**Kick-off: 750 W servo motor with holding brake**

Our customer builds linear axes for one large electronics manufacturer, which reopens prices every January. They need an AC servo motor with a built-in holding brake and encoder, 20,000 a year. Works cost must be 140 euros at launch and fall by 3% a year.

**Output.** 750 W at 3000 rpm, 4500 rpm at most, 7.1 N m peak. The existing 200 V three-phase drive gives 4 A rms continuously and 17 A at the crest.

**Brake.** On vertical axes it must hold 2.4 N m without power, with at most 1 degree of free turn each way. It must open on 24 V less 10%.

**Position.** 20 bits a turn, sent serially, on 5 V.

**Fixed interfaces.** Flange 80 mm square, spigot 70 h7 by 3 mm, four 6 mm holes on a 90 mm circle. The M5 socket-head screws go in from the motor's side. The shaft is 19 h6 and ends 35 mm from the mounting face, with a 6 mm key and an M5 end thread.

**Shaft loads**, across ones at the middle of the shaft end. Running: 392 N across, 147 N along. While a pulley is fitted or pulled off: 686 N across, 392 N outward.

**Room.** 185 mm behind the mounting face and 60 mm above the axis, leads apart. 4 kg at most, because the motor rides on the axis.

**Surroundings.** Coolant mist, 40 °C. IP65, except at the shaft passage and the plugs. A 50 N tug on either lead must not reach the wiring inside.

**Our side.** We are a small-motor works. The line runs one shift, so a motor must leave every six minutes. Our toolmaker builds moulds and casting dies with one slide at most.

## Design

**What the numbers ask for**

750 W at 3000 rpm is 750 / 314 = 2.4 N m. That is also what the brake must hold. The output speed is the motor's own speed, so there is no gearing.

The worst shaft load is 686 N, 17.5 mm ahead of the mounting face. The front bearing's middle lies 13.2 mm behind the face and the rear one's at 134.5 mm, so the overhang is 30.7 mm on a span of 121.3 mm.

**Torque inside an 80 mm square**

I choose a synchronous machine with surface magnets, 12 slots and 8 poles. The rotor is 46.2 mm across in a 47 mm bore, which leaves a 0.4 mm gap. The stack is 50 mm long. Rated torque then asks for a shear of 2400 / (2π × 23.1² × 50) = 0.014 N/mm² in the gap, which is moderate for a motor without a fan. Ferrite magnets would be cheaper, but with about a third of the remanence they need some three times the stack. The motor would be about 260 mm long against the 185 mm allowed.

Each tooth carries 38 turns of 0.71 mm wire with 0.22 ohm, and four coils in series make a phase. Copper loss is 3 × 4² × 0.88 = 42 W cold. At 0.6 N m per ampere, the voltage between lines at 4500 rpm is 0.6 / 3 × 471 × √3 = 163 V, below the drive's 200 V.

The magnets lie in two rows, 7.5 degrees apart. Cogging repeats every 15 degrees, so the rows' main ripples cancel. At 4500 rpm a 7.9 g magnet pulls outward with about 37 N; glue and a glass-fibre band hold it.

**Winding at the price**

Single-tooth segments would pack more copper, but twelve joints would have to keep a 0.4 mm air gap round. I take a closed ring of 100 stamped sheets, wound by needle. It gives up a 1.6 mm lane in every slot and saves the handling of segments. The 24 coil ends are wrapped on pins and soldered to one ring-shaped board, which makes the series and star connections. Joining them by hand would need extra stations on a six-minute line. Liners stand 2.3 mm out of the stack to keep wire from iron.

**A body that leaves room for the customer's screws**

The frame, housing and cover share a cross-shaped outline with R8 hollows at the corners. An 8.5 mm M5 head clears the frame by about 0.7 mm, and the key reaches it from behind.

A die-cast frame with 0.5 degrees of draft would lose 0.8 mm a side over its 89 mm, on a wall that is only 2.5 mm at the middle of each flat. An extrusion is straight, its die is cheap, and the holes for the end screws come with the profile. So the frame is 6063-T6, sawn and bored. It is shrunk on the stator with 0.09 mm of interference. At 100 °C aluminium outgrows steel by about 0.07 mm, so some grip remains, and retaining compound backs it up.

The flange and rear housing are A380 die castings with about 0.5 mm of stock where they are turned. Both dies open in a straight line.

**Bearings that keep the encoder still**

The rear 6202 is fixed: its inner ring lies between a shoulder and a circlip, its outer ring between a circlip and the encoder base. The front 6204 floats. A wave washer preloads both with 190 N, more than the 147 N running thrust, so the thrust does not shift the code disc. At the 392 N pull-off load, 202 N is left for the rear circlips, which carry over 2 kN.

At 686 N the shaft sees 686 × 30.7 = 21,100 N mm at the front bearing. On 20 mm that is 27 MPa. Running, it is 15 MPa, or 46 with a notch factor of 3: low for C45, even in fatigue.

**Holding without power**

Six springs of 43 N press an armature on a friction disc, and the disc on a back plate. With two faces at a mean radius of 22.25 mm and a friction of 0.3, that holds 2 × 0.3 × 258 × 0.02225 = 3.4 N m. At 0.25, with springs 10% weak, it is 2.6 N m. With one face, 2.4 N m at 0.25 would need 431 N of spring, more than I expect the coil to pull.

The coil takes 24 / 57 = 0.42 A. Hot and at 21.6 V I estimate 370 N across the nominal 0.15 mm gap and 290 N across 0.2 mm. The gap must therefore stay between 0.1 and 0.2 mm. Spacers and armature are ground within 0.01 mm and the disc is faced within 0.03 mm, which adds up to 0.05 mm either way.

The brake sits ahead of the rear bearing. Behind it, its 27 mm would come between bearing and code disc, and the disc would run out more.

**Twenty bits beside a hot brake**

A magnetic encoder would sit close to a coil whose field changes each time the brake opens. I use a glass disc with 1024 lines and divide each line by 1024, which gives 20 bits. A picked shim sets the optical gap to 0.3 mm. The encoder may run near the frame's temperature, which I expect at about 100 °C, so its emitter is a grade for 125 °C, its chips must be too, and its sockets are for 105 °C. That is 5 °C to spare on a guess, and none for the NBR seals: hotter grades are needed unless a heat calculation clears them.

**Keeping mist out and tugs off**

O-rings close both ends of the frame, gaskets lie under the cover and the power cap, and a lip seal runs on the shaft. Moulded stops set each gasket from 1 to 0.8 mm. A rubber bush, bored 0.6 mm under its lead, seals each lead. A brass ferrule crimped on each jacket takes the pull: the power lead's lies between ribs of the cap, the encoder lead's under its bush. The earth core lies in a loop, so it comes taut last.

**Tools that 20,000 a year pay for**

Covers, insulators and the dust ring are moulded in PBT-GF30. Only the encoder cover needs a slide. Rotor cores, brake hub and brake yoke are sintered, so their ribs, square and coil groove come from the press. Two million laminations a year justify a progressive die. Bearings, seals, magnets, screws and plugs are bought.

**Putting it together, and getting back in**

The wound stator goes into the hot frame, and the phase wires are soldered from the open rear. The housing follows with the brake in it. With the brake held open, the rotor enters from the front and turns until its square hub slips into the disc. Then come the flange, the rear bearing, the oil seal, the power cap, the encoder and its cover.

Four screws free the encoder cover, and the lead's slack loop lets it be unplugged. Changing the code disc means centring and clocking it again. The brake can only be reached by stripping the rear end.

**Check against the brief**

- 750 W, 4 A: estimated at 2.4 N m hot; to be tested, at 40 °C.
- 4500 rpm: the induced 163 V leaves room below 200 V, but the current adds its own drop; to be tested under load.
- 7.1 N m: needs 7.1 / 0.6 × 1.41 = 16.7 A crest of 17; to be tested, as the margin is thin; saturation must be worked out before the stack is released.
- Brake torque: met, 2 × 0.35 × 232 × 0.02225 = 3.6 N m at the lining's lowest specified friction and weak springs.
- Free turn: met, 0.06 / 9.5 at the hub plus 0.075 / 28 at the spacers is about 0.5 degrees each way.
- Opening at 21.6 V: to be tested. At a 0.2 mm gap the estimate is 290 N against 258 N. Springs 10% strong press with 284 N, so softer ones must be worked out. Little wear is allowed, so this brake holds and must not be used for stopping. A power cut in motion still forces a stop, whose wear must be calculated.
- 20 bits, sent serially on 5 V: met by count; detector, controller and line driver are not in the model yet, and accuracy is to be tested. Until the index passes, only U, V and W are known: the customer must say if the drive accepts that.
- Interfaces and M5 access: met, with spigot 69.98 mm, shaft end 18.99 mm and M5 heads 0.7 mm clear.
- Shaft loads: met for strength. With full inward thrust the rear bearing carries 337 N along and 99 N across, for a life of about 15,000 h at 3000 rpm. That is the price of the preload.
- Length 164 mm, height 53 mm, mass under 3.5 kg: met.
- IP65 and the 50 N tug: to be tested.
- One slide: met. Six minutes: to be tested; centring the disc is the likely bottleneck.
- 140 euros, and 3% less a year: not costed. The extruded frame, closed stator ring, connection board and sintered parts serve it.
- There is no winding temperature sensor, so the drive must limit heating from the current. Whether the existing one can is still to be asked; if not, the winding needs a sensor.

design.py (build123d, millimetres) builds the pieces and their assembly, and ends with product, the parts list, where each made piece names the folder of its shop programs. Part 1 of 2:

FILE: design.py
"""750 W AC servo motor with holding brake and optical encoder, 80 mm flange."""
import math

from build123d import *


# The motor's own frame: z runs backward from the mounting face, y is up. Names that end in _Z are places along it.

# Outline of flange, frame, rear housing and cover
SQUARE = 80
HALF = SQUARE / 2
LOBE = 26  # half width of each flat side
LOBE_R = 3.5
HOLLOW_R = 8  # the corner hollows give room to M5 mounting bolts
TIE = (-21.5, 35.3)  # one of the four M4 screws at each end of the frame
TIE_HOLE, TIE_THREAD = 4.5, 13
SKIN = 0.5  # machining stock on the castings
LEAD_IN = 0.5

FLANGE_T, FLANGE_R, FLANGE_DRAFT, FLANGE_CHAMFER, STEP_IN = 8, 5.5, 1.5, 0.4, 0.3
SPIGOT_D, SPIGOT_H = 69.98, 3
MOUNT_PCD, MOUNT_D, MOUNT_CHAMFER = 90, 6, 0.6
NOTCH_W, NOTCH_DEPTH = 8.2, 4.8
SEAL_D, SEAL_W = 31, 5
THROAT_D = 26
FLANGE_WEB_Z, FLANGE_FLOOR_Z, FLANGE_BOSS_Z = 2.5, 4, 20.5
FLANGE_BOSS_D, LOBE_CORE_D = 54, 5.6
GATE_PAD = 26  # underneath, the step is filled where the melt comes in

# Frame
FRAME_Z, FRAME_L = 9.5, 89
RIB_FROM, RIB_PITCH, RIB_COUNT, RIB_DEPTH = 15.2, 1.1, 6, 0.1
EXTRUDED_BORE, FRONT_BORE, REAR_BORE = 73, 74, 75
PORT_D = 3.3  # extruded holes, at the core size of M4
WINDOW_W, WINDOW_L, WINDOW_R, WINDOW_X, WINDOW_Z = 17.4, 5.4, 2.2, 3.5, 90  # way for the wires
GROMMET_T, GROMMET_LIP, GROMMET_BARB = 0.8, 6, 0.4
GROMMET_WEB, GROMMET_WEB_X = 2, 5.4  # parts the brake's wires from the phases
EARTH = (-11.3, 92.3)  # x and z of the earth screw

# Registers at both ends of the frame, each with an O-ring
REGISTER_L, REGISTER_PLAY, REGISTER_WALL = 4.5, 0.04, 2.5
CORD, GROOVE_DEPTH, GROOVE_W, GROOVE_AT = 1.5, 1.2, 2, 2.1

# Bearings 6204 and 6202: bore, outside, width, the inner ring's shoulder
FRONT_BEARING, REAR_BEARING = (20, 47, 14, 28.6), (15, 35, 11, 21.4)
SEAT_PLAY = 0.02  # H7 bores
WAVE_OD, WAVE_ID, WAVE_T, WAVES, WAVE_H, WAVE_ROOM = 45.5, 38.6, 0.5, 4, 2.4, 2.2  # drawn into the bearing that it presses
FRONT_BEARING_Z = FLANGE_FLOOR_Z + WAVE_ROOM

# Rear housing; its own sizes run from its front face
HOUSING_Z, HOUSING_L, HOUSING_DRAFT = FRAME_Z + FRAME_L, 42, 0.5
HOUSING_FLOOR, HOUSING_WEB, HOUSING_BOSS_D, HOUSING_END = 26, 4.5, 43, 44
PILOT_D, PILOT_WALL = 69.6, 2  # centres the cover
POCKET_D, POCKET_DEPTH = 6.4, 35  # cores in the lobes
RELIEF, RELIEF_D, RELIEF_DEPTH = (13.7, 35.1), 4.6, 15  # cores from behind, beside the lobes
BEARING_SUNK = 2.5  # the rear bearing goes in from behind, and the encoder base clamps it against its circlip
REAR_BEARING_Z = HOUSING_Z + HOUSING_END - BEARING_SUNK - REAR_BEARING[2]
BORE_CLIP = (37, 1.5, 1.6)  # DIN 472 35: groove, ring, groove's width
SHAFT_CLIP = (14.3, 1, 1.1)  # DIN 471 15: groove, ring, groove's width

# Stator: 12 slots
SLOTS, SHEET, SHEETS, STACK_Z = 12, 0.5, 100, 30
STACK_L = SHEET * SHEETS
STATOR_D, STATOR_BORE = REAR_BORE + 0.09, 47
TOOTH_W, TOOTH_NECK, TOOTH_ROOT, TIP_T, SLOT_MOUTH = 6, 25, 33.2, 0.9, 2.2
TOOTH_PITCH = 360 / SLOTS
TOOTH_ANGLES = [TOOTH_PITCH * (k + 0.5) for k in range(SLOTS)]
PEG_R, PEG_D, PEG_HOLE, PEG_L, PEG_ANGLES = 35.7, 1.4, 1.6, 2.5, TOOTH_ANGLES[::4]  # in the yoke's idle rim, behind one tooth of each phase
LINER_T, LINER_BEND, LINER_LAP, LINER_PLAY = 0.25, 0.3, 2.3, 0.1  # laps and wedges give 2.5 of creepage from wire to iron
WEDGE_W, WEDGE_R, WEDGE_L = 5.9, 25.05, STACK_L + 2 * LINER_LAP
INSULATOR_T, INSULATOR_D, ARM_R, FENCE_T, FENCE_W, FENCE_H = 3, 73, 0.7, 2, 12, 8
GUARD_IN, GUARD_W, GUARD_H, GUARD_POST_IN, GUARD_POST_UP = 23.6, 7.6, 6, 22.2, 1.5  # at the rear the guards are thickened into posts
PIN_R, PIN_D, PIN_HOLE, PIN_L = 34.3, 1.4, 1.7, 3.6  # lead the connection board on to the coil pins
WIRE_D, NEEDLE, COIL_END = 0.71, 1.6, (3, 4.4)  # the end turns' height, at the neck and at the root
TAIL, TAIL_D, TAIL_L, TAIL_DEPTH = (23.6, 2.5), 1, 8, 3.6  # the pins for a coil's two ends, along and beside its tooth
RING_BOARD_D, RING_BOARD_BORE, BOARD_T = 72, 35, 1.6
RING_BOARD_Z = STACK_Z + STACK_L + FENCE_H
TAIL_HOLE, PHASE_HOLE = 1.3, 1.8
PHASE_R, PHASE_ANGLES = 29.5, {"U": 84, "V": 99, "W": 126}  # each over its own coil, and 3.5 or more from earthed metal and the brake's wires
FORK_D, FORK_H, FORK_FOOT, FORK_SLOT, FORK_SHANK = 2.8, 3.6, 0.8, 1.2, 1.6

# Shaft: end 19 h6 with a DIN 6885 keyway 6 P9 x 3.5 and an M5 thread
SHAFT_D, SHAFT_OUT, STEP_Z = 18.99, 35, -4.5
SEAL_TRACK_D, SEAL_TRACK_END = 19.9, 4.5  # the front bearing passes the track without touching it
KEY_W, KEY_L, KEYWAY_W, KEYWAY_L, KEYWAY_DEPTH, KEY_ANGLE = 6, 22, 5.97, 25, 3.5, -15
END_THREAD = (5, 12, 16)  # size, thread, drilled
TIGHT, PRESS = 0.01, 0.04  # k5 under the bearings; under cores and hub
COLLAR_D, CORE_BORE, NECK_D, HUB_BORE, WAIST_D, STUB_D = 25, 22, 21.5, 19, 18.5, 8
STUB_Z, SHAFT_END_Z, STUB_THREAD = HOUSING_Z + HOUSING_END, 148.5, (3, 9, 12)

# Rotor: 8 poles, in two rows that are offset against cogging
POLES, STAGGER, CORE_D, CORE_L = 8, 7.5, 38.5, STACK_L / 2
CORE_RIB_W, CORE_RIB_H, BORE_LEAD = 1.2, 0.7, 0.4
GLUE, MAGNET_T, MAGNET_EDGE, MAGNET_ARC, BAND_T = 0.05, 3.6, 1.3, 41, 0.2
MAGNET_R = CORE_D / 2 + GLUE

YOKE_D, YOKE_BORE, YOKE_L, YOKE_PLAY, YOKE_PILOT = 63.8, 21, 17, 0.2, 2
WELL_IN, WELL_OUT, WELL_DEPTH, WELL_SLOT, POTTING = 16, 24, 13, 4, 0.5  # the coil's groove
BRAKE_R, BRAKE_ANGLES, SPRINGS = 28, (30, 150, 270), 6
SPRING_WIRE, SPRING_D, SPRING_COILS, SPRING_FREE, SPRING_POCKET_D, SPRING_POCKET = 0.9, 5, 9, 16.1, 5.4, 12
BRAKE_GAP, ARMATURE_D, ARMATURE_BORE, ARMATURE_T = 0.15, 63, 22, 3.8
DISC_D, DISC_T, DISC_PLAY, DISC_RING_IN, DISC_RELIEF = 49, 4, 0.12, 40, 0.3  # only its outer ring rubs
PLATE_D, PLATE_BORE, PLATE_T, PLATE_FLAT = 65, DISC_RING_IN, 2.5, 31
SPACER_D, SPACER_BORE, SPACER_PLAY = 6, 3.2, 0.15
SPACER_L = BRAKE_GAP + ARMATURE_T + DISC_T
DISC_BAND, GROUND_BAND = 0.03, 0.01  # plus or minus, on the disc and on armature and spacers: they keep the gap between 0.1 and 0.2
HUB_FLATS, HUB_R, HUB_L, HUB_LEAD, HUB_CLEAR = 25, 3, 8, 0.6, 0.5
YOKE_Z = HOUSING_Z + HOUSING_FLOOR - YOKE_L
ARMATURE_Z = YOKE_Z - BRAKE_GAP - ARMATURE_T
DISC_Z = ARMATURE_Z - DISC_T
HUB_Z = ARMATURE_Z - HUB_CLEAR - HUB_L
M3_HOLE = 3.4

# Encoder: parallel light falls through the disc on to a phased array, 0.3 from the lines
BASE_GAP, BASE_D, BASE_T, BASE_BORE, BASE_SPIGOT_IN = 0.3, 56, 4, 16, 30  # the base stands on the bearing's outer ring, clear of the housing
BASE_Z, BASE_SPIGOT = STUB_Z + BASE_GAP, BEARING_SUNK + BASE_GAP
ENCODER_R, BASE_ANGLES, POST_ANGLES = 23, (90, 210, 330), (45, 135, 225, 315)
POST_D, POST_HOLE, POST_SEAT, DUST_R, DUST_T, DUST_H, DUST_GAP = 5.6, 2.8, 0.8, 18, 1.4, 9.6, 0.2
DETECTOR_W, DETECTOR_IN, DETECTOR_OUT, DETECTOR_T, DETECTOR_SCREW, DETECTOR_HOLE = 26, 11, 27, 1, (10, -23.3), 2.2
PAD_W, PAD_H = 4.6, 0.5  # two pads keep the detector board's copper off the base
DOWEL, DOWEL_D, DOWEL_L, DOWEL_OUT, DOWEL_HOLE = (DETECTOR_SCREW[0], -19), 2, 5, 1.3, 2.05
DETECTOR_Z, ARRAY_H, OPTICAL_GAP = BASE_Z + BASE_T + PAD_H, 0.9, 0.3
TRACK_R, CODE_D, CODE_BORE, CODE_T, CODE_PLAY = 14.5, 33.2, 13, 1, 0.4  # the play is the room to centre the lines
CODE_Z = DETECTOR_Z + DETECTOR_T + ARRAY_H + OPTICAL_GAP
CODE_HUB_D, CODE_FLANGE_D, CODE_FLANGE_T, CODE_HUB_L, CODE_HUB_END = 13, 20, 1.5, 8.5, 2.5
SHIM = (6, 3, 0.5)  # outside, bore, and the usual thickness; it is picked to set the optical gap
CODE_HUB_Z = SHAFT_END_Z + SHIM[2] + CODE_HUB_END - CODE_HUB_L
MAIN_D, MAIN_FLAT, POST_BOARD_HOLE, MAIN_Z = 54, 24, 2.7, BASE_Z + BASE_T + DUST_H
LED_D, LED_RIM, LED_RIM_T, LED_L, LED_OFF, LED_LEGS, LED_HOLE = 4.7, 5.4, 0.4, 5.2, 0.2, 2.54, 0.8  # a TO-46 can with a lens
LINK_BODY, LEAD_BODY, SOCKET_BACK = (12, 5.35, 3.2), (7, 5.35, 3.2), 0.8  # Pico-Clasp sockets, 10 and 5 ways: width, length, height
COUPLER_BODY, SOCKET_DEPTH, PLUG_OUT = (5.2, 7.5, 3.6), 3, 2  # PicoBlade coupler, 2 ways

# Encoder cover; its own sizes run from its rim
GASKET_T, GASKET_GAP = 1, 0.8  # under cover and cap alike
STOP_D, STOP_HOLE = 5.8, 6.2  # rings round the screws stand through the gaskets and set their squeeze
COVER_Z, COVER_L, COVER_IN, COVER_DRAFT, COVER_R = HOUSING_Z + HOUSING_L + GASKET_GAP, 22.7, 0.4, 0.7, 1.5
COVER_WALL, BULGE_R = 2.2, 6.3
HEAD_ROOM = 6.7
COVER_SCREW, COVER_LUG_T, COVER_WELL_D = (20.7, 34.4), 3.2, 6
TURRET_W, TURRET_REAR = 28, 45
TURRET_CORES = [(0, 8.6, 4, 7.5), (8.7, 6.4, 4, 11.8)]  # out of the middle, width, height, depth
OUTLET_AT, OUTLET_LEAN = (43.9, 147.8), 25  # y and z of the middle of its seat
OUTLET_W, OUTLET_L, OUTLET_T, OUTLET_SCREWS = 27, 14, 3, 17
ENCODER_LEAD_D = 6.5
GLAND_D, GLAND_L, GLAND_SQUEEZE = 9.6, 2.4, 0.6
ENCODER_FERRULE = (7.6, 5.8, 2.2)  # crimped on the jacket, and shut in under the bush: flats, bore, length
GLAND_DEPTH = GLAND_L + ENCODER_FERRULE[2]
LEAD_WAY_D, LEAD_WAY_L, OUTLET_PILOT_D, OUTLET_PILOT_L = 7, 10, 1.8, 5.8

# Power lead cap; its own sizes run from the middle of its lower front edge
CAP_Z, CAP_W, CAP_L, CAP_H = 71, 35, 31, 12.2
CAP_KNEE, CAP_TOP_W, CAP_TOP_L, CAP_DRAFT = 5.5, 29.4, 23, 1.5
CAP_SCREW, RECESS_W, RECESS_FLOOR = (13.1, 12), 6.6, 5
POWER_LEAD_D, POWER_LEAD_UP, ARCH_W = 8, 4.8, 9.6
CAP_WALL, GASKET_LAND = 2, 3.2
CAP_RIB_AT, CAP_RIB_T = 25.8, 1.2  # presses the gasket down ahead of the frame's rear seam
BUSH_W, BUSH_AT, BUSH_L, BUSH_SQUEEZE, BUSH_GRIP = 13, 2.3, 2.6, 0.3, 0.6  # the bushes' bores are BUSH_GRIP under their leads
POWER_FERRULE, FERRULE_PLAY = (9, 7.3, 3.5), 0.2  # crimped on the jacket, and shut in between two ribs: flats, bore, length
FERRULE_AT = BUSH_AT + BUSH_L + CAP_RIB_T + FERRULE_PLAY
ANCHOR_END = FERRULE_AT + POWER_FERRULE[2] + FERRULE_PLAY / 2 + CAP_RIB_T
SEAL_WASHER, LOCK_WASHER = (5.8, 3, 0.5), (6.2, 3.1, 0.8)  # outside, bore, thickness

# Labels, left blank: length along the motor, height, front edge, height of the middle
LABEL_T, WARNING_LABEL, RATING_LABEL = 0.1, (32, 13.5, 42, -2.5), (17, 23, 143.5, -3)

# Plugs: mini Universal MATE-N-LOK, 4.14 pitch
PLUG_PITCH, PLUG_BODY, PLUG_NOSE, PLUG_WELL = 4.14, 13, 10.5, 2.5

LOW = (Align.CENTER, Align.CENTER, Align.MIN)
HIGH = (Align.CENTER, Align.CENTER, Align.MAX)
CORE_D_OF = {2: 1.6, 2.5: 2.05, 3: 2.5, 4: 3.3, 5: 4.2}  # tap drills


def tan(angle):
    return math.tan(math.radians(angle))


def turned(point, angle):
    c, s = math.cos(math.radians(angle)), math.sin(math.radians(angle))
    return (point[0] * c - point[1] * s, point[0] * s + point[1] * c)


def around(radius, angles):
    return [turned((radius, 0), angle) for angle in angles]


def fourfold(point):
    return [turned(point, 90 * k) for k in range(4)]


TIES = fourfold(TIE)
LOBES = TIES + fourfold((-TIE[0], TIE[1]))
MOUNTS = around(MOUNT_PCD / 2, (45, 135, 225, 315))
COVER_SCREWS = fourfold(COVER_SCREW)
BRAKE_SCREWS = around(BRAKE_R, BRAKE_ANGLES)
SPRING_PLACES = around(BRAKE_R, [360 / SPRINGS * k for k in range(SPRINGS)])
BASE_SCREWS = around(ENCODER_R, BASE_ANGLES)
POSTS = around(ENCODER_R, POST_ANGLES)
DETECTOR_SCREWS = [(side * DETECTOR_SCREW[0], DETECTOR_SCREW[1]) for side in (-1, 1)]
DOWELS = [(side * DOWEL[0], DOWEL[1]) for side in (-1, 1)]
PADS = [(x, (y + DOWEL[1]) / 2) for x, y in DETECTOR_SCREWS]
LED_HOLES = [(side * LED_LEGS / 2, -TRACK_R) for side in (-1, 1)]
CAP_SCREWS = [(side * CAP_SCREW[0], CAP_SCREW[1]) for side in (-1, 1)]
OUTLET_HOLES = [(side * OUTLET_SCREWS / 2, 0) for side in (-1, 1)]
SEAT = Plane((0, OUTLET_AT[0], OUTLET_AT[1] - COVER_Z), x_dir=(-1, 0, 0), z_dir=(0, *turned((1, 0), -OUTLET_LEAN)))


# Shared sketches and features

def shape(points):
    """A face through points (x, y); a third number rounds that corner."""
    with BuildSketch() as face:
        with BuildLine():
            Polyline(*[p[:2] for p in points], close=True)
        make_face()
        for p in points:
            if len(p) > 2:
                fillet(face.vertices().sort_by_distance((p[0], p[1], 0))[0], p[2])
    return face.sketch if face.faces()[0].normal_at().Z > 0 else Sketch([-face.faces()[0]])


def section(points):
    """Half a section (radius, z), to revolve about z."""
    return Plane.XZ * shape(points)


def cross(inset=0.0):
    """The outline with four flat sides and four hollow corners."""
    half, lobe = HALF - inset, LOBE - inset
    corner = [(half, lobe, LOBE_R - inset), (lobe, lobe, HOLLOW_R + inset), (lobe, half, LOBE_R - inset)]
    return shape([(*turned(p, 90 * k), p[2]) for k in range(4) for p in corner])


def drafted(outline, inset, start, length, draft):
    """A body along z whose outline shrinks by the draft."""
    return loft([Plane.XY.offset(start) * outline(inset), Plane.XY.offset(start + length) * outline(inset + length * tan(draft))], ruled=True, mode=Mode.PRIVATE)


def cored(d, depth, draft):
    """What a tapered pin leaves, from z = 0 up."""
    return Solid.make_cone(d / 2, d / 2 - depth * tan(draft), depth)


def drilled(d, depth):
    """A blind hole with the drill's point, from z = 0 down."""
    return Solid.revolve(section([(0, 0), (d / 2, 0), (d / 2, -depth), (0, -depth - d / 2 / tan(70))]).face(), 360, Axis.Z)


def tapped(d, thread, depth):
    """A blind thread, from z = 0 down."""
    return drilled(CORE_D_OF[d], depth) + Solid.make_cylinder(d / 2, thread, Plane.XY.offset(-thread))


def tube(outside, bore, length):
    with BuildPart() as part:
        Cylinder(outside / 2, length, align=LOW)
        Cylinder(bore / 2, length, align=LOW, mode=Mode.SUBTRACT)
    return part.part


def register(bore, root, way):
    """The turned outside of a register, from its tip to its root at the frame's end."""
    r = (bore - REGISTER_PLAY) / 2
    return [(r - LEAD_IN, root + way * REGISTER_L), (r, root + way * (REGISTER_L - LEAD_IN)), (r, root)]


def o_ring_groove(bore, root, way):
    floor, middle = bore / 2 - GROOVE_DEPTH, root + way * GROOVE_AT
    return [(floor, middle - GROOVE_W / 2), (bore / 2, middle - GROOVE_W / 2), (bore / 2, middle + GROOVE_W / 2), (floor, middle + GROOVE_W / 2)]


# Housing

FLANGE_SEAT_R = (FRONT_BEARING[1] + SEAT_PLAY) / 2
FLANGE_BORE = [(FLANGE_SEAT_R + LEAD_IN, FLANGE_BOSS_Z), (FLANGE_SEAT_R, FLANGE_BOSS_Z - LEAD_IN), (FLANGE_SEAT_R, FLANGE_FLOOR_Z),
               (THROAT_D / 2, FLANGE_FLOOR_Z), (THROAT_D / 2, SEAL_W - SPIGOT_H)]
SEAL_BORE = [(SEAL_D / 2 + 0.3, -SPIGOT_H), (SEAL_D / 2, 0.5 - SPIGOT_H), (SEAL_D / 2, SEAL_W - SPIGOT_H), (THROAT_D / 2, SEAL_W - SPIGOT_H)]
SPIGOT = [(SPIGOT_D / 2 - LEAD_IN, -SPIGOT_H), (SPIGOT_D / 2, LEAD_IN - SPIGOT_H), (SPIGOT_D / 2, 0)]


def flange_casting():
    ring_r, ring_end = FRONT_BORE / 2, FRAME_Z + REGISTER_L + SKIN
    ring_in, boss_end = ring_r - REGISTER_WALL - 0.2, FLANGE_BOSS_Z + SKIN
    with BuildPart() as casting:
        with BuildSketch(Plane.XY.offset(FLANGE_T)) as plate:
            RectangleRounded(SQUARE, SQUARE, FLANGE_R)
        extrude(plate.sketch, amount=FLANGE_T + SKIN, dir=(0, 0, -1), taper=FLANGE_DRAFT)
        chamfer(casting.faces().sort_by(Axis.Z)[0].edges(), FLANGE_CHAMFER + SKIN)
        with BuildSketch(Plane.XY.offset(FLANGE_T)) as step:
            add(cross(STEP_IN))
            with Locations((0, -HALF)):
                Rectangle(GATE_PAD, 1, align=(Align.CENTER, Align.MIN))
        extrude(step.sketch, amount=FRAME_Z + SKIN - FLANGE_T)
        revolve(section([(0, -SPIGOT_H), (SPIGOT_D / 2 + SKIN, -SPIGOT_H), (SPIGOT_D / 2 + SKIN + 0.2, 0), (ring_r + SKIN + 0.2, FRAME_Z),
                         (ring_r + SKIN, ring_end), (0, ring_end)]), Axis.Z)
        revolve(section([(0, FRAME_Z), (FLANGE_BOSS_D / 2 + 0.4, FRAME_Z), (FLANGE_BOSS_D / 2, boss_end), (0, boss_end)]), Axis.Z)
        # the ring-shaped recess between bearing boss and register
        revolve(section([(FLANGE_BOSS_D / 2, boss_end), (FLANGE_BOSS_D / 2 + 0.9, FLANGE_WEB_Z, 1.5), (ring_in - 0.6, FLANGE_WEB_Z, 1.5),
                         (ring_in, ring_end), (ring_in, boss_end)]), Axis.Z, mode=Mode.SUBTRACT)
        # cored bores for seal and bearing
        revolve(section([(0, -SPIGOT_H), (SEAL_D / 2 - 0.4, -SPIGOT_H), (SEAL_D / 2 - 0.7, SEAL_W - SPIGOT_H - SKIN, 0.8), (THROAT_D / 2 - 0.6, SEAL_W - SPIGOT_H - SKIN),
                         (THROAT_D / 2 - 0.4, FLANGE_FLOOR_Z + SKIN), (FLANGE_SEAT_R - 1, FLANGE_FLOOR_Z + SKIN, 0.8), (FLANGE_SEAT_R - 0.3, boss_end), (0, boss_end)]),
                Axis.Z, mode=Mode.SUBTRACT)
        with BuildSketch(Plane.XY.offset(NOTCH_DEPTH)) as notches:
            with PolarLocations(0, 4):
                with Locations((TIE[0], TIE[1] + NOTCH_W / 2)):
                    SlotCenterToCenter(NOTCH_W, NOTCH_W - 0.4, rotation=90)
        extrude(notches.sketch, amount=NOTCH_DEPTH + SKIN, dir=(0, 0, -1), taper=-2.5, mode=Mode.SUBTRACT)
        with Locations(*[(x, y, -SKIN) for x, y in MOUNTS]):
            add(cored(MOUNT_D - 0.5, FLANGE_T + SKIN, 3), mode=Mode.SUBTRACT)
        with Locations(*[Pos(x, y, FRAME_Z + SKIN) * Plane.YX.location for x, y in LOBES[4:]]):  # the four lobes without screws are cored out
            add(cored(LOBE_CORE_D, FRAME_Z - FLANGE_WEB_Z + SKIN, 3), mode=Mode.SUBTRACT)
    return casting.part


def make_front_flange():
    ring, far = register(FRONT_BORE, FRAME_Z, 1), SQUARE
    with BuildPart() as flange:
        add(flange_casting())
        revolve(section([*SPIGOT, (far, 0), (far, -SPIGOT_H)]), Axis.Z, mode=Mode.SUBTRACT)
        revolve(section([(FLANGE_BOSS_D / 2 + 2, ring[0][1]), *ring, (far, FRAME_Z), (far, FLANGE_BOSS_Z + 1), (0, FLANGE_BOSS_Z + 1), (0, FLANGE_BOSS_Z),
                         (FLANGE_BOSS_D / 2 + 2, FLANGE_BOSS_Z)]), Axis.Z, mode=Mode.SUBTRACT)
        revolve(section(o_ring_groove(FRONT_BORE, FRAME_Z, 1)), Axis.Z, mode=Mode.SUBTRACT)
        revolve(section([(0, FLANGE_BOSS_Z), *FLANGE_BORE, *SEAL_BORE[-2::-1], (0, -SPIGOT_H)]), Axis.Z, mode=Mode.SUBTRACT)
        with Locations(*TIES):
            Cylinder(TIE_HOLE / 2, FRAME_Z, align=LOW, mode=Mode.SUBTRACT)
        with Locations(Plane.YX):
            with Locations(*MOUNTS):
                CounterSinkHole(MOUNT_D / 2, MOUNT_D / 2 + MOUNT_CHAMFER, FRAME_Z, 90)
    return flange.part


FRAME_BORE = [(REAR_BORE / 2 + LEAD_IN, FRAME_L), (REAR_BORE / 2, FRAME_L - 1), (REAR_BORE / 2, STACK_Z - FRAME_Z), (FRONT_BORE / 2, STACK_Z - FRAME_Z),
              (FRONT_BORE / 2, 1), (FRONT_BORE / 2 + LEAD_IN, 0)]
FRAME_TOP_HOLES = [(x, CAP_Z + y - FRAME_Z) for x, y in CAP_SCREWS] + [(EARTH[0], EARTH[1] - FRAME_Z)]


def rib_band():
    """What a band of fine, rounded ribs takes out of the flat side."""
    with BuildSketch() as band:
        with BuildLine():
            here, way = (HALF, RIB_FROM), (0, 1)
            for k in range(1, 2 * RIB_COUNT + 1):
                arc = TangentArc(here, (HALF - RIB_DEPTH / 2, RIB_FROM + RIB_PITCH * (k / 2 - 0.25)), tangent=way)
                here, way = arc @ 1, arc % 1
            arc = TangentArc(here, (HALF, RIB_FROM + RIB_PITCH * RIB_COUNT), tangent=way)
            Polyline(arc @ 1, arc @ 1 + (1, 0), (HALF + 1, RIB_FROM), (HALF, RIB_FROM))
        make_face()
    return band.sketch


def frame_profile():
    band = rib_band()
    with BuildSketch() as profile:
        add(cross())
        Circle(EXTRUDED_BORE / 2, mode=Mode.SUBTRACT)
        with Locations(*LOBES):
            Circle(PORT_D / 2, mode=Mode.SUBTRACT)
        with PolarLocations(0, 2), Locations((0, 0), (0, -2 * RIB_FROM - RIB_PITCH * RIB_COUNT)):
            add(band, mode=Mode.SUBTRACT)
    return profile.sketch


def make_frame():
    top = Plane((0, HALF, 0), x_dir=(1, 0, 0), z_dir=(0, -1, 0))
    with BuildPart() as frame:
        extrude(frame_profile(), amount=FRAME_L)
        revolve(section([(0, FRAME_L), *FRAME_BORE, (0, 0)]), Axis.Z, mode=Mode.SUBTRACT)
        with Locations(*[(x, y, z) for x, y in TIES for z in (0, FRAME_L - TIE_THREAD)]):
            Cylinder(2, TIE_THREAD, align=LOW, mode=Mode.SUBTRACT)
        with BuildSketch(top):
            with Locations((WINDOW_X, WINDOW_Z - FRAME_Z)):
                RectangleRounded(WINDOW_W, WINDOW_L, WINDOW_R)
            with Locations(*FRAME_TOP_HOLES):
                Circle(1.5)
        extrude(amount=8, mode=Mode.SUBTRACT)
    return frame.part


HOUSING_SEAT_R, YOKE_SEAT_R = (REAR_BEARING[1] + SEAT_PLAY) / 2, (YOKE_D + YOKE_PLAY) / 2
HOUSING_BORE = [(YOKE_SEAT_R + LEAD_IN, HOUSING_FLOOR - YOKE_PILOT), (YOKE_SEAT_R, HOUSING_FLOOR - YOKE_PILOT + LEAD_IN), (YOKE_SEAT_R, HOUSING_FLOOR),
                (HOUSING_SEAT_R + LEAD_IN, HOUSING_FLOOR), (HOUSING_SEAT_R, HOUSING_FLOOR + LEAD_IN), (HOUSING_SEAT_R, HOUSING_END - LEAD_IN),
                (HOUSING_SEAT_R + LEAD_IN, HOUSING_END)]
HOUSING_PILOT = [(PILOT_D / 2 - LEAD_IN, HOUSING_END), (PILOT_D / 2, HOUSING_END - LEAD_IN), (PILOT_D / 2, HOUSING_L)]
CLIP_FACE = REAR_BEARING_Z - BORE_CLIP[1] - HOUSING_Z  # the groove's front wall, which takes the clamp's force
COVER_THREAD, BASE_THREAD = (3, 8, 10.5), (3, 7.5, 10)  # size, thread, drilled


def housing_casting():
    ring_r, tip, end, back = REAR_BORE / 2, -REGISTER_L - SKIN, HOUSING_END + SKIN, HOUSING_FLOOR + HOUSING_WEB
    room_r, rim_r, ledge = ring_r - REGISTER_WALL, PILOT_D / 2 - PILOT_WALL, HOUSING_FLOOR - YOKE_PILOT
    with BuildPart() as casting:
        add(drafted(cross, 0, -SKIN, HOUSING_L + 2 * SKIN, HOUSING_DRAFT))
        revolve(section([(0, tip), (ring_r + SKIN - 0.2, tip), (ring_r + SKIN, 0), (PILOT_D / 2 + SKIN + 0.2, HOUSING_L), (PILOT_D / 2 + SKIN, end), (0, end)]), Axis.Z)
        # the brake's room and the cored bearing bore
        revolve(section([(0, tip), (room_r, tip), (room_r - 0.9, ledge, 0.8), (YOKE_SEAT_R - 0.4, ledge), (YOKE_SEAT_R - 0.6, HOUSING_FLOOR - SKIN, 0.8),
                         (HOUSING_SEAT_R - 0.3, HOUSING_FLOOR - SKIN), (HOUSING_SEAT_R - 1, end), (0, end)]), Axis.Z, mode=Mode.SUBTRACT)
        # the recess behind, round the bearing boss
        revolve(section([(HOUSING_BOSS_D / 2, end), (HOUSING_BOSS_D / 2 + 0.7, back, 1), (rim_r - 0.7, back, 1), (rim_r, end)]), Axis.Z, mode=Mode.SUBTRACT)
        with Locations(*[(x, y, back - 1) for x, y in BASE_SCREWS]):
            add(cored(7.8, end - back + 1, 2.5))
        with Locations(*[(x, y, -SKIN) for x, y in LOBES]):
            add(cored(POCKET_D, POCKET_DEPTH + SKIN, 1.3), mode=Mode.SUBTRACT)
        with Locations(*[Pos(x, y, HOUSING_L + SKIN) * Plane.YX.location for x, y in fourfold(RELIEF) + fourfold((-RELIEF[0], RELIEF[1]))]):
            add(cored(RELIEF_D, RELIEF_DEPTH + SKIN, 2), mode=Mode.SUBTRACT)
    return casting.part


def make_rear_housing():
    ring, far = register(REAR_BORE, 0, -1), SQUARE
    with BuildPart() as housing:
        add(housing_casting())
        revolve(section([(0, -REGISTER_L), *ring, (far, 0), (far, -REGISTER_L - 1), (0, -REGISTER_L - 1)]), Axis.Z, mode=Mode.SUBTRACT)
        revolve(section(o_ring_groove(REAR_BORE, 0, -1)), Axis.Z, mode=Mode.SUBTRACT)
        revolve(section([(0, HOUSING_END), *HOUSING_PILOT, (far, HOUSING_L), (far, HOUSING_END + 1), (0, HOUSING_END + 1)]), Axis.Z, mode=Mode.SUBTRACT)
        revolve(section([(0, HOUSING_BORE[0][1]), *HOUSING_BORE, (0, HOUSING_END)]), Axis.Z, mode=Mode.SUBTRACT)
        with Locations((0, 0, CLIP_FACE)):
            Cylinder(BORE_CLIP[0] / 2, BORE_CLIP[2], align=LOW, mode=Mode.SUBTRACT)
        with Locations(*TIES):
            Cylinder(TIE_HOLE / 2, HOUSING_L, align=LOW, mode=Mode.SUBTRACT)
        with Locations(*[(x, y, HOUSING_FLOOR) for x, y in BRAKE_SCREWS]):
            Cylinder(M3_HOLE / 2, HOUSING_WEB, align=LOW, mode=Mode.SUBTRACT)
        with Locations(*[(x, y, HOUSING_L) for x, y in COVER_SCREWS]):
            add(tapped(*COVER_THREAD), mode=Mode.SUBTRACT)
        with Locations(*[(x, y, HOUSING_END) for x, y in BASE_SCREWS]):
            add(tapped(*BASE_THREAD), mode=Mode.SUBTRACT)
    return housing.part


# Covers, gaskets and lead bushes

def cover_room(inset):
    """The cover's inside, which keeps clear of the eight screws."""
    with BuildSketch() as room:
        add(cross(inset))
        with Locations(*LOBES):
            Circle(BULGE_R + inset - COVER_IN - COVER_WALL, mode=Mode.SUBTRACT)
        fillet(room.vertices().filter_by(lambda v: min(math.dist((v.X, v.Y), p) for p in LOBES) < BULGE_R + inset - COVER_IN - COVER_WALL + 0.01), 1.5)
    return room.sketch


def head_rooms():
    """Four open corners, for the heads of the rear housing's screws."""
    x, y, r = TIE[0] + NOTCH_W / 2, TIE[1] - NOTCH_W / 2, NOTCH_W / 2
    with BuildSketch() as rooms:
        with PolarLocations(0, 4):
            add(shape([(x, y, r), (x, y + 3 * r), (x - 3 * r, y + 3 * r), (x - 3 * r, y)]))
    return rooms.sketch


def seat_point(along, above):
    point = SEAT.from_local_coords((0, along, above))
    return (point.Y, point.Z)


def turret_side():
    """The turret from the side (y, z): a slanted seat for the outlet, a ridge behind it, and a slope to the rear."""
    front = -(OUTLET_AT[1] - COVER_Z) / math.cos(math.radians(OUTLET_LEAN))
    back = OUTLET_L / 2 + 0.2
    return [(HALF - 2, 0), seat_point(front, 0), seat_point(back, 0), seat_point(back + 0.1 + OUTLET_T * tan(OUTLET_LEAN), OUTLET_T * 0.95), seat_point(back + 2.4, OUTLET_T * 0.95),
            (TURRET_REAR, COVER_L), (HALF - 4, COVER_L)]


def cover_blank():
    with BuildPart() as blank:
        add(drafted(cross, COVER_IN, 0, COVER_L, COVER_DRAFT))
        fillet(blank.faces().sort_by(Axis.Z)[-1].edges(), COVER_R)
        with BuildPart(mode=Mode.PRIVATE) as turret:
            extrude(Plane.YZ * shape(turret_side()), amount=TURRET_W, both=True)
            with BuildSketch():
                Rectangle(TURRET_W, 2 * SQUARE)
            extrude(amount=COVER_L, taper=COVER_DRAFT, mode=Mode.INTERSECT)
        add(turret.part)
    return blank.part


def cover_inside():
    with BuildPart() as room:
        add(drafted(cover_room, COVER_IN + COVER_WALL, 0, COVER_L - COVER_WALL, COVER_DRAFT))
        fillet(room.faces().sort_by(Axis.Z)[-1].edges(), 0.6)
        extrude(head_rooms(), amount=HEAD_ROOM, taper=COVER_DRAFT)
        with Locations(*[(x, y, HEAD_ROOM) for x, y in fourfold((-COVER_SCREW[0], COVER_SCREW[1] + 0.1))]):
            add(cored(5.4, COVER_L - COVER_WALL - HEAD_ROOM, COVER_DRAFT))
    return room.part


def outlet_holes():
    """The bush's seat, the lead's way and two pilot holes, square to the slanted seat; drilled after moulding"""
    with BuildPart() as holes:
        with Locations(SEAT.location * Rot(180, 0, 0)):
            Cylinder(GLAND_D / 2, GLAND_DEPTH, align=LOW)
            Cylinder(LEAD_WAY_D / 2, LEAD_WAY_L, align=LOW)
            with Locations(*OUTLET_HOLES):
                Cylinder(OUTLET_PILOT_D / 2, OUTLET_PILOT_L, align=LOW)
    return holes.part


def turret_core():
    """The pin of the slide, which comes from above and starts the lead's way."""
    return Plane((0, HALF - 4, OUTLET_AT[1] - COVER_Z + 1.5), z_dir=(0, 1, 0)).location * cored(5.4, 16, -1)


def cover_moulding():
    with BuildPart() as cover:
        add(cover_blank())
        add(cover_inside(), mode=Mode.SUBTRACT)
        add(turret_core(), mode=Mode.SUBTRACT)
        with Locations(*[(x, y, COVER_LUG_T) for x, y in COVER_SCREWS]):
            add(cored(COVER_WELL_D, COVER_L - COVER_LUG_T, -0.5), mode=Mode.SUBTRACT)
        with Locations(*COVER_SCREWS):
            add(cored(M3_HOLE, COVER_LUG_T, -1), mode=Mode.SUBTRACT)
        with Locations(*[(x, y, -GASKET_GAP) for x, y in COVER_SCREWS]):
            add(tube(STOP_D, M3_HOLE, GASKET_GAP))
        # the turret is cored out from behind
        for x, width, height, depth in TURRET_CORES:
            with BuildSketch(Plane.XY.offset(COVER_L)) as pocket:
                with Locations(*[(side, HALF - 0.8 + height / 2) for side in {-x, x}]):
                    RectangleRounded(width, height, 0.5)
            extrude(pocket.sketch, amount=depth, dir=(0, 0, -1), taper=0.5, mode=Mode.SUBTRACT)
    return cover.part


def make_encoder_cover():
    with BuildPart() as cover:
        add(cover_moulding())
        add(outlet_holes(), mode=Mode.SUBTRACT)
    return cover.part


def make_cover_gasket():
    with BuildPart() as gasket:
        with BuildSketch():
            add(cross(COVER_IN))
            Circle(PILOT_D / 2 + 0.1, mode=Mode.SUBTRACT)
            with PolarLocations(0, 4):
                with Locations((TIE[0] - 1, TIE[1] + 1)):
                    RectangleRounded(NOTCH_W + 1, NOTCH_W + 1, 3.6, mode=Mode.SUBTRACT)
            with Locations(*COVER_SCREWS):
                Circle(STOP_HOLE / 2, mode=Mode.SUBTRACT)
        extrude(amount=GASKET_T)
    return gasket.part


def make_encoder_outlet():
    with BuildPart() as outlet:
        with BuildSketch():
            RectangleRounded(OUTLET_W, OUTLET_L, 0.8)
        extrude(amount=OUTLET_T, taper=1.5)
        add(cored(ENCODER_LEAD_D + 0.2, OUTLET_T, -2), mode=Mode.SUBTRACT)
        with Locations(*OUTLET_HOLES):
            add(cored(2.4, OUTLET_T, -1), mode=Mode.SUBTRACT)
    return outlet.part


def make_encoder_bush():
    with BuildPart() as bush:
        add(cored(GLAND_D - 0.1, GLAND_L + GLAND_SQUEEZE, -1))
        Cylinder((ENCODER_LEAD_D - BUSH_GRIP) / 2, GLAND_L + GLAND_SQUEEZE, align=LOW, mode=Mode.SUBTRACT)
    return bush.part


def cap_body(wall=0.0):
    """The cap's outside, or with a wall the room in it."""
    levels = [(0, CAP_W, CAP_L), (CAP_KNEE - 0.3 * wall, CAP_W - 2 * CAP_KNEE * tan(CAP_DRAFT), CAP_L - CAP_KNEE * tan(CAP_DRAFT)),
              (CAP_H - wall, CAP_TOP_W + 0.7 * wall, CAP_TOP_L + 0.7 * wall)]
    with BuildPart() as body:
        for z, width, rear in levels:
            front = wall + z * tan(CAP_DRAFT)
            with BuildSketch(Plane.XY.offset(z)):
                with Locations((0, (front + rear - wall) / 2)):
                    RectangleRounded(width - 2 * wall, rear - wall - front, 0.6)
        loft(ruled=True)
    return body.part


def arch(width, draft=2):
    """The lead's doorway, seen from the front."""
    foot = width / 2 + POWER_LEAD_UP * tan(draft)
    with BuildSketch() as door:
        with BuildLine():
            Polyline((-width / 2, POWER_LEAD_UP), (-foot, 0), (foot, 0), (width / 2, POWER_LEAD_UP))
            ThreePointArc((width / 2, POWER_LEAD_UP), (0, POWER_LEAD_UP + width / 2), (-width / 2, POWER_LEAD_UP))
        make_face()
    return door.sketch


def recess_plan(width):
    with BuildSketch() as plan:
        with Locations(*[(x + math.copysign(4, x), y) for x, y in CAP_SCREWS]):
            SlotCenterToCenter(8, width)
    return plan.sketch


def cap_anchor():
    """Walls that shut in the bush, and a pocket that keeps the lead's ferrule from sliding and turning."""
    front = (Align.CENTER, Align.MIN)
    bay_w, bay_l = BUSH_W + FERRULE_PLAY, BUSH_AT + BUSH_L + FERRULE_PLAY / 2
    pocket_w, pocket_l = POWER_FERRULE[0] + FERRULE_PLAY, POWER_FERRULE[2] + FERRULE_PLAY
    with BuildPart() as anchor:
        with BuildSketch() as walls:
            Rectangle(bay_w + 2 * CAP_RIB_T, bay_l + CAP_RIB_T, align=front)
            Rectangle(pocket_w + 2 * CAP_RIB_T, ANCHOR_END, align=front)
            Rectangle(bay_w, bay_l, align=front, mode=Mode.SUBTRACT)
        extrude(walls.sketch, amount=CAP_H, taper=-0.55)
        with BuildSketch() as pocket:
            with Locations((0, bay_l + CAP_RIB_T)):
                Rectangle(pocket_w, pocket_l, align=front)
        extrude(pocket.sketch, amount=CAP_H, taper=0.55, mode=Mode.SUBTRACT)
        extrude(Plane.XZ * arch(POWER_LEAD_D + FERRULE_PLAY, 0.7), amount=CAP_L, dir=(0, 1, 0), mode=Mode.SUBTRACT)
    return anchor.part


def cap_room():
    with BuildPart() as room:
        add(cap_body(CAP_WALL))
        extrude(recess_plan(RECESS_W + 2.8), amount=CAP_H, taper=-CAP_DRAFT, mode=Mode.SUBTRACT)
        with BuildSketch() as rib:
            with Locations((0, CAP_RIB_AT)):
                Rectangle(CAP_W, CAP_RIB_T)
        extrude(rib.sketch, amount=CAP_H, taper=-0.7, mode=Mode.SUBTRACT)
        add(cap_anchor(), mode=Mode.SUBTRACT)
    return room.part


def make_power_cap():
    with BuildPart() as cap:
        add(cap_body())
        add(cap_room(), mode=Mode.SUBTRACT)
        extrude(Plane.XY.offset(RECESS_FLOOR) * recess_plan(RECESS_W), amount=CAP_H, taper=-1, mode=Mode.SUBTRACT)
        extrude(Plane.XZ * arch(ARCH_W), amount=CAP_WALL + 0.5, dir=(0, 1, 0), mode=Mode.SUBTRACT)
        with Locations(*CAP_SCREWS):
            add(cored(M3_HOLE, RECESS_FLOOR, 1), mode=Mode.SUBTRACT)
        with Locations(*[(x, y, -GASKET_GAP) for x, y in CAP_SCREWS]):
            add(tube(STOP_D, M3_HOLE, GASKET_GAP))
    return cap.part


def make_cap_gasket():
    land_w, start, end = M3_HOLE + 2 * GASKET_LAND, FERRULE_AT - FERRULE_PLAY / 2, CAP_RIB_AT - CAP_RIB_T
    with BuildPart() as gasket:
        with BuildSketch():
            with Locations((0, CAP_L / 2)):
                RectangleRounded(CAP_W + 0.6, CAP_L + 0.6, 1)
            with BuildSketch(mode=Mode.SUBTRACT):
                with Locations((0, end)):
                    RectangleRounded(CAP_W + 0.6 - 2 * GASKET_LAND, end - CAP_SCREW[1], 1, align=(Align.CENTER, Align.MAX))
                    RectangleRounded(2 * CAP_SCREW[0] - land_w, end - start, 1, align=(Align.CENTER, Align.MAX))
                add(recess_plan(land_w), mode=Mode.SUBTRACT)
            with Locations(*CAP_SCREWS):
                Circle(STOP_HOLE / 2, mode=Mode.SUBTRACT)
        extrude(amount=GASKET_T)
    return gasket.part


BUSH_NOSE = CAP_WALL - 0.1


def make_power_bush():
    with BuildPart() as bush:
        with BuildSketch():
            RectangleRounded(BUSH_W, CAP_H - CAP_WALL + BUSH_SQUEEZE, 0.6, align=(Align.CENTER, Align.MIN))
        extrude(amount=-BUSH_L)
        extrude(arch(ARCH_W + BUSH_SQUEEZE), amount=BUSH_NOSE, dir=(0, 0, 1))
        with Locations((0, POWER_LEAD_UP)):
            Cylinder((POWER_LEAD_D - BUSH_GRIP) / 2, 2 * BUSH_L, mode=Mode.SUBTRACT)
    return bush.part


def make_wire_grommet():
    """Lines the frame's window; two lips lie on the frame, at z = 0, and two barbs catch under its wall."""
    bore, r = Plane((WINDOW_X, 0, -HALF), x_dir=(1, 0, 0), z_dir=(0, 1, 0)), REAR_BORE / 2 - 0.05
    half, deep = WINDOW_L / 2, HALF / 4
    barbs = shape([(r, -half - GROMMET_BARB), (r, half + GROMMET_BARB), (r - GROMMET_T, half), (r - GROMMET_T, -half)])
    with BuildPart() as grommet:
        revolve(bore * Plane.XZ.location * barbs, Axis(bore.origin, bore.z_dir))
        Box(GROMMET_LIP, 2 * WINDOW_L, deep, align=HIGH, mode=Mode.INTERSECT)
        with BuildSketch():
            RectangleRounded(WINDOW_W, WINDOW_L, WINDOW_R)
        extrude(amount=-deep)
        with Locations(bore):
            Cylinder(r - GROMMET_T, 2 * WINDOW_L, mode=Mode.SUBTRACT)
        with BuildSketch():
            RectangleRounded(GROMMET_LIP, WINDOW_L + 2 * GROMMET_T, 0.5)
        extrude(amount=GROMMET_T)
        with BuildSketch():
            RectangleRounded(WINDOW_W - 2 * GROMMET_T, WINDOW_L - 2 * GROMMET_T, WINDOW_R - GROMMET_T)
            with Locations((WINDOW_X - GROMMET_WEB_X, 0)):
                Rectangle(GROMMET_WEB, WINDOW_L, mode=Mode.SUBTRACT)
        extrude(amount=deep, both=True, mode=Mode.SUBTRACT)
    return grommet.part


# Stator

def slot_side():
    """One side of a slot whose middle lies on x: the lip of the tooth, its neck and its root."""
    return [(STATOR_BORE / 2 + TIP_T, SLOT_MOUTH / 2), *[turned((x, -TOOTH_W / 2), TOOTH_PITCH / 2) for x in (TOOTH_NECK, TOOTH_ROOT)]]


SLOT_FLOOR = TOOTH_ROOT / math.cos(math.radians(TOOTH_PITCH / 2))
SLOT_SIDE = [(STATOR_BORE / 2 - 1, SLOT_MOUTH / 2), slot_side()[0], *[(*p, LINER_BEND) for p in slot_side()[1:]]]
SLOT = [*SLOT_SIDE, (SLOT_FLOOR, 0), *[(p[0], -p[1], *p[2:]) for p in SLOT_SIDE[::-1]]]
PEGS = around(PEG_R, PEG_ANGLES)
PINS = around(PIN_R, PEG_ANGLES)
TAILS = [[turned((TAIL[0], side * TAIL[1]), angle) for side in (-1, 1)] for angle in TOOTH_ANGLES]
TAIL_PINS = [place for pair in TAILS for place in pair]
PHASES = dict(zip(PHASE_ANGLES, around(PHASE_R, PHASE_ANGLES.values())))


def make_lamination():
    with BuildPart() as lamination:
        with BuildSketch():
            Circle(STATOR_D / 2)
            Circle(STATOR_BORE / 2, mode=Mode.SUBTRACT)
            with PolarLocations(0, SLOTS):
                add(shape(SLOT), mode=Mode.SUBTRACT)
            with Locations(*PEGS):
                Circle(PEG_HOLE / 2, mode=Mode.SUBTRACT)
        extrude(amount=SHEET)
    return lamination.part


def liner_line():
    """The corners of a slot liner's outer face, from one lip to the other."""
    side = slot_side()
    return [*side, (SLOT_FLOOR, 0), *[(x, -y) for x, y in side[::-1]]]


def make_slot_liner():
    with BuildPart() as liner:
        with BuildSketch(Plane.XY.offset(-LINER_LAP)):
            with BuildLine():
                FilletPolyline(*liner_line(), radius=LINER_BEND + LINER_T)
                offset(amount=LINER_T, side=Side.RIGHT)
            make_face()
        extrude(amount=STACK_L + 2 * LINER_LAP, dir=(0, 0, 1))
    return liner.part


def make_slot_wedge():
    with BuildPart() as wedge:
        Box(WEDGE_W, WEDGE_L, LINER_T, align=LOW)
    return wedge.part


def guard_plan(inside):
    """Over the tip of a tooth that lies on x, and inside the liners' laps."""
    lip, neck, arm = turned(slot_side()[0], -TOOTH_PITCH / 2), TOOTH_NECK - LINER_PLAY, TOOTH_W / 2 - LINER_PLAY
    flank = neck - (GUARD_W / 2 - arm) * (TOOTH_NECK - lip[0]) / (-lip[1] - TOOTH_W / 2)
    side = [(inside, -GUARD_W / 2), (flank, -GUARD_W / 2), (neck, -arm)]
    return shape([*side, *[(x, -y) for x, y in side[::-1]]])

def make_insulator():
    """One end of the stator: a plate over yoke and teeth, a fence outside the coils and a guard inside each."""
    arm, fence_in = TOOTH_W / 2 - LINER_PLAY, TOOTH_ROOT + LINER_PLAY
    arm_section = Plane.YZ.offset(TOOTH_NECK - 1) * shape([(-arm, 0), (arm, 0), (arm, INSULATOR_T, ARM_R), (-arm, INSULATOR_T, ARM_R)])
    with BuildPart(mode=Mode.PRIVATE) as tooth:
        extrude(arm_section, amount=fence_in + 2 - TOOTH_NECK, dir=(1, 0, 0))
        extrude(guard_plan(GUARD_IN), amount=GUARD_H, taper=0.55)
    with BuildPart() as insulator:
        with BuildSketch():
            Circle(INSULATOR_D / 2)
            RegularPolygon(fence_in, SLOTS, major_radius=False, mode=Mode.SUBTRACT)
        extrude(amount=INSULATOR_T)
        with PolarLocations(0, SLOTS, TOOTH_ANGLES[0]):
            add(tooth.part)
        with BuildSketch(Plane.XY.offset(INSULATOR_T)) as fences:
            with PolarLocations(PIN_R, SLOTS, TOOTH_ANGLES[0]):
                Rectangle(FENCE_T, FENCE_W)
        extrude(fences.sketch, amount=FENCE_H - INSULATOR_T, taper=1)
        with Locations(*PEGS):
            Cylinder(PEG_D / 2, PEG_L, align=HIGH)
    return insulator.part


def make_pin_insulator():
    """The rear one: it also has posts for the coil pins, and carries the connection board."""
    post = extrude(Plane.XY.offset(GUARD_POST_UP) * guard_plan(GUARD_POST_IN), amount=GUARD_H - GUARD_POST_UP, taper=0.55)
    pin = revolve(section([(0, 0), (PIN_D / 2, 0), (PIN_D / 2, PIN_L - 0.8), (PIN_D / 2 - 0.3, PIN_L), (0, PIN_L)]), Axis.Z)
    with BuildPart() as insulator:
        add(make_insulator())
        with PolarLocations(0, SLOTS, TOOTH_ANGLES[0]):
            add(post)
        with Locations(*[(x, y, GUARD_H) for x, y in TAIL_PINS]):
            Cylinder((TAIL_D - TIGHT) / 2, TAIL_DEPTH, align=HIGH, mode=Mode.SUBTRACT)
        with Locations(*[(x, y, FENCE_H) for x, y in PINS]):
            add(pin)
    return insulator.part


def make_coil_pin():
    """It stands on the floor of its hole. The knurl on its foot, which bites into the post, is left out"""
    with BuildPart() as pin:
        Cylinder(TAIL_D / 2, TAIL_L, align=LOW)
        chamfer(pin.edges().filter_by(GeomType.CIRCLE), 0.25)
    return pin.part


def make_coil():
    """One tooth's winding; the tooth lies on x, and z = 0 is the front of the stack. Its 38 turns are one body"""
    eye_w, eye_l = TOOTH_W + 2 * LINER_T, STACK_L + 2 * INSULATOR_T
    ends = (TOOTH_NECK + LINER_T, TOOTH_ROOT - LINER_T - 0.05)
    with BuildPart() as coil:
        for x, high in zip(ends, COIL_END):
            with BuildSketch(Plane.YZ.offset(x)):
                with Locations((0, STACK_L / 2)):
                    RectangleRounded(2 * x * tan(TOOTH_PITCH / 2) - NEEDLE, eye_l + 2 * high, high + ARM_R)
        loft()
        with BuildSketch(Plane.YZ):
            with Locations((0, STACK_L / 2)):
                RectangleRounded(eye_w, eye_l, ARM_R)
        extrude(amount=HALF, mode=Mode.SUBTRACT)
        # each end is wrapped twice round its pin
        for side in (-1, 1):
            with Locations((TAIL[0], side * TAIL[1], STACK_L + GUARD_H)):
                with Locations(Plane.YZ.offset(TAIL_D / 2 + 0.1).location * Pos(0, WIRE_D / 2 + 0.05)):
                    Cylinder(WIRE_D / 2, ends[1] - TAIL[0] - 2, align=LOW)
                add(tube(TAIL_D + 2 * WIRE_D, TAIL_D, 2 * WIRE_D))
    return coil.part


def make_connection_board():
    with BuildPart() as board:
        with BuildSketch():
            Circle(RING_BOARD_D / 2)
            Circle(RING_BOARD_BORE / 2, mode=Mode.SUBTRACT)
            for places, hole in ((TAIL_PINS, TAIL_HOLE), (PHASES.values(), PHASE_HOLE), (PINS, PIN_HOLE)):
                with Locations(*places):
                    Circle(hole / 2, mode=Mode.SUBTRACT)
        extrude(amount=BOARD_T)
    return board.part


def make_phase_terminal():
    """A core is laid into its slot, along x. Its shank is drawn without the swage"""
    with BuildPart() as terminal:
        Cylinder(FORK_D / 2, FORK_H, align=LOW)
        with Locations((0, 0, FORK_FOOT)):
            Box(FORK_D, FORK_SLOT, FORK_H, align=LOW, mode=Mode.SUBTRACT)
        Cylinder(FORK_SHANK / 2, BOARD_T + 0.3, align=HIGH)
    return terminal.part


LUG_T, LUG_L, LUG_BARREL = 0.8, 9.5, 3.2


def make_earth_lug():
    with BuildPart() as lug:
        with BuildSketch():
            Circle(2.75)
            Rectangle(LUG_L - 1, 2.6, align=(Align.MIN, Align.CENTER))
            Circle(1.6, mode=Mode.SUBTRACT)
        extrude(amount=LUG_T)
        with BuildSketch(Plane.YZ.offset(LUG_L)):
            with Locations((0, LUG_BARREL / 2 + 0.1)):
                Circle(LUG_BARREL / 2)
        extrude(amount=-4.5)
    return lug.part


# Rotor

JOURNAL_END = FRONT_BEARING_Z + FRONT_BEARING[2]
CLIP_Z = REAR_BEARING_Z + REAR_BEARING[2]
# diameter, from, to
SHAFT_STEPS = [(SHAFT_D, -SHAFT_OUT, STEP_Z), (SEAL_TRACK_D, STEP_Z, SEAL_TRACK_END), (FRONT_BEARING[0] + TIGHT, SEAL_TRACK_END, JOURNAL_END), (COLLAR_D, JOURNAL_END, STACK_Z),
               (CORE_BORE + PRESS, STACK_Z, STACK_Z + STACK_L + 1), (NECK_D, STACK_Z + STACK_L + 1, HUB_Z), (HUB_BORE + PRESS, HUB_Z, HUB_Z + HUB_L + 0.5),
               (WAIST_D, HUB_Z + HUB_L + 0.5, REAR_BEARING_Z), (REAR_BEARING[0] + TIGHT, REAR_BEARING_Z, STUB_Z), (STUB_D - 0.02, STUB_Z, SHAFT_END_Z)]
CENTRES, RAMP = (6, 3.8), 1.2  # mouths of the 60 degree centre holes; length of a ramp


def shaft_outline(steps):
    """(radius, z) from tip to tail; a large step is a shoulder with a lead-in, a small one a ramp, and the pulley's stop is square."""
    points = []
    for k, (d, start, end) in enumerate(steps):
        before = steps[k - 1][0] if k else 0
        after = steps[k + 1][0] if k + 1 < len(steps) else 0
        points += [(d / 2, start)] if d < before or start == STEP_Z else [(d / 2, start + RAMP)] if d - before < RAMP else [(d / 2 - LEAD_IN, start), (d / 2, start + LEAD_IN)]
        points += [(d / 2, end)] if d < after else [(d / 2, end - RAMP)] if d - after < RAMP else [(d / 2, end - LEAD_IN), (d / 2 - LEAD_IN, end)]
    return points


def make_shaft():
    with BuildPart() as shaft:
        revolve(section([(0, -SHAFT_OUT), *shaft_outline(SHAFT_STEPS), (0, SHAFT_END_Z)]), Axis.Z)
        with Locations((0, 0, CLIP_Z)):
            add(tube(COLLAR_D, SHAFT_CLIP[0], SHAFT_CLIP[2]), mode=Mode.SUBTRACT)
        for end, thread, mouth in ((Plane.YX.offset(SHAFT_OUT), END_THREAD, CENTRES[0]), (Plane.XY.offset(SHAFT_END_Z), STUB_THREAD, CENTRES[1])):
            with Locations(end):
                add(tapped(*thread), mode=Mode.SUBTRACT)
                Cone(0, mouth / 2, mouth / 2 / tan(30), align=HIGH, mode=Mode.SUBTRACT)
        with BuildSketch(Plane.YZ.offset(SHAFT_D / 2 - KEYWAY_DEPTH)):
            with Locations((0, -SHAFT_OUT)):
                SlotOverall(2 * KEYWAY_L, KEYWAY_W, rotation=90)
        extrude(amount=KEY_W, mode=Mode.SUBTRACT)
    return shaft.part


def make_key():
    with BuildPart() as key:
        Box(KEY_W, KEY_W, KEY_L, align=(Align.MIN, Align.CENTER, Align.MIN))
        chamfer(key.edges(), 0.3)
    return key.part


def core_plan():
    with BuildSketch() as plan:
        Circle(CORE_D / 2)
        with PolarLocations(CORE_D / 2, POLES, 180 / POLES):
            RectangleRounded(2 * CORE_RIB_H, CORE_RIB_W, 0.3)
    return plan.sketch


def pressed_bore(d, length):
    """A bore with a lead-in at both ends."""
    return section([(0, 0), (d / 2 + BORE_LEAD, 0), (d / 2, BORE_LEAD), (d / 2, length - BORE_LEAD), (d / 2 + BORE_LEAD, length), (0, length)])


def make_rotor_core():
    with BuildPart() as core:
        extrude(core_plan(), amount=CORE_L)
        revolve(pressed_bore(CORE_BORE, CORE_L), Axis.Z, mode=Mode.SUBTRACT)
    return core.part


def make_magnet():
    ends = (-MAGNET_ARC / 2, MAGNET_ARC / 2)
    inner, outer = around(MAGNET_R, ends), around(MAGNET_R + MAGNET_EDGE, ends)
    with BuildPart() as magnet:
        with BuildSketch():
            with BuildLine():
                ThreePointArc(outer[0], (MAGNET_R + MAGNET_T, 0), outer[1])
                Line(outer[1], inner[1])
                ThreePointArc(inner[1], (MAGNET_R, 0), inner[0])
                Line(inner[0], outer[0])
            make_face()
        extrude(amount=CORE_L)
    return magnet.part


def make_magnet_band():
    return tube(2 * (MAGNET_R + MAGNET_T + BAND_T), 2 * (MAGNET_R + MAGNET_T), STACK_L)


# Brake

def well_plan():
    """The coil's groove, and the slot that its leads leave by."""
    with BuildSketch() as plan:
        Circle(WELL_OUT)
        with Locations((0, BRAKE_R)):
            Rectangle(WELL_SLOT, 12)
        Circle(WELL_IN, mode=Mode.SUBTRACT)
    return plan.sketch


def yoke_compact(stock=0.0):
    with BuildPart() as compact:
        with Locations((0, 0, -stock)):
            add(tube(YOKE_D, YOKE_BORE, YOKE_L + 2 * stock))
        extrude(Plane.XY.offset(-stock) * well_plan(), amount=WELL_DEPTH + stock, mode=Mode.SUBTRACT)
    return compact.part


def make_brake_yoke():
    with BuildPart() as yoke:
        add(yoke_compact())
        with Locations(*SPRING_PLACES):
            Cylinder(SPRING_POCKET_D / 2, SPRING_POCKET, align=LOW, mode=Mode.SUBTRACT)
        with Locations(*BRAKE_SCREWS):
            Cylinder(1.5, YOKE_L, align=LOW, mode=Mode.SUBTRACT)
    return yoke.part


def make_brake_coil():
    return tube(2 * (WELL_OUT - POTTING), 2 * (WELL_IN + POTTING), WELL_DEPTH - 3 * POTTING)


def make_brake_potting():
    with BuildPart() as potting:
        add(tube(2 * WELL_OUT, 2 * WELL_IN, WELL_DEPTH - POTTING))
        with Locations((0, 0, POTTING)):
            add(make_brake_coil(), mode=Mode.SUBTRACT)
        with Locations((0, WELL_OUT - POTTING, POTTING)):
            Box(WELL_SLOT, 3 * POTTING, WELL_DEPTH - 3 * POTTING, align=LOW, mode=Mode.SUBTRACT)
    return potting.part


def make_brake_spring():
    return tube(SPRING_D, SPRING_D - 2 * SPRING_WIRE, SPRING_POCKET + BRAKE_GAP)


def make_armature():
    with BuildPart() as armature:
        with BuildSketch() as flat:
            Circle(ARMATURE_D / 2)
            with PolarLocations(BRAKE_R + 4, len(BRAKE_ANGLES), BRAKE_ANGLES[0]):
                SlotCenterToCenter(8, SPACER_D + SPACER_PLAY, mode=Mode.SUBTRACT)
            fillet(flat.vertices().filter_by(lambda v: math.hypot(v.X, v.Y) > ARMATURE_D / 2 - 0.01 and abs(v.Y) > 1), 1.5)
            Circle(ARMATURE_BORE / 2, mode=Mode.SUBTRACT)
        extrude(amount=ARMATURE_T)
    return armature.part
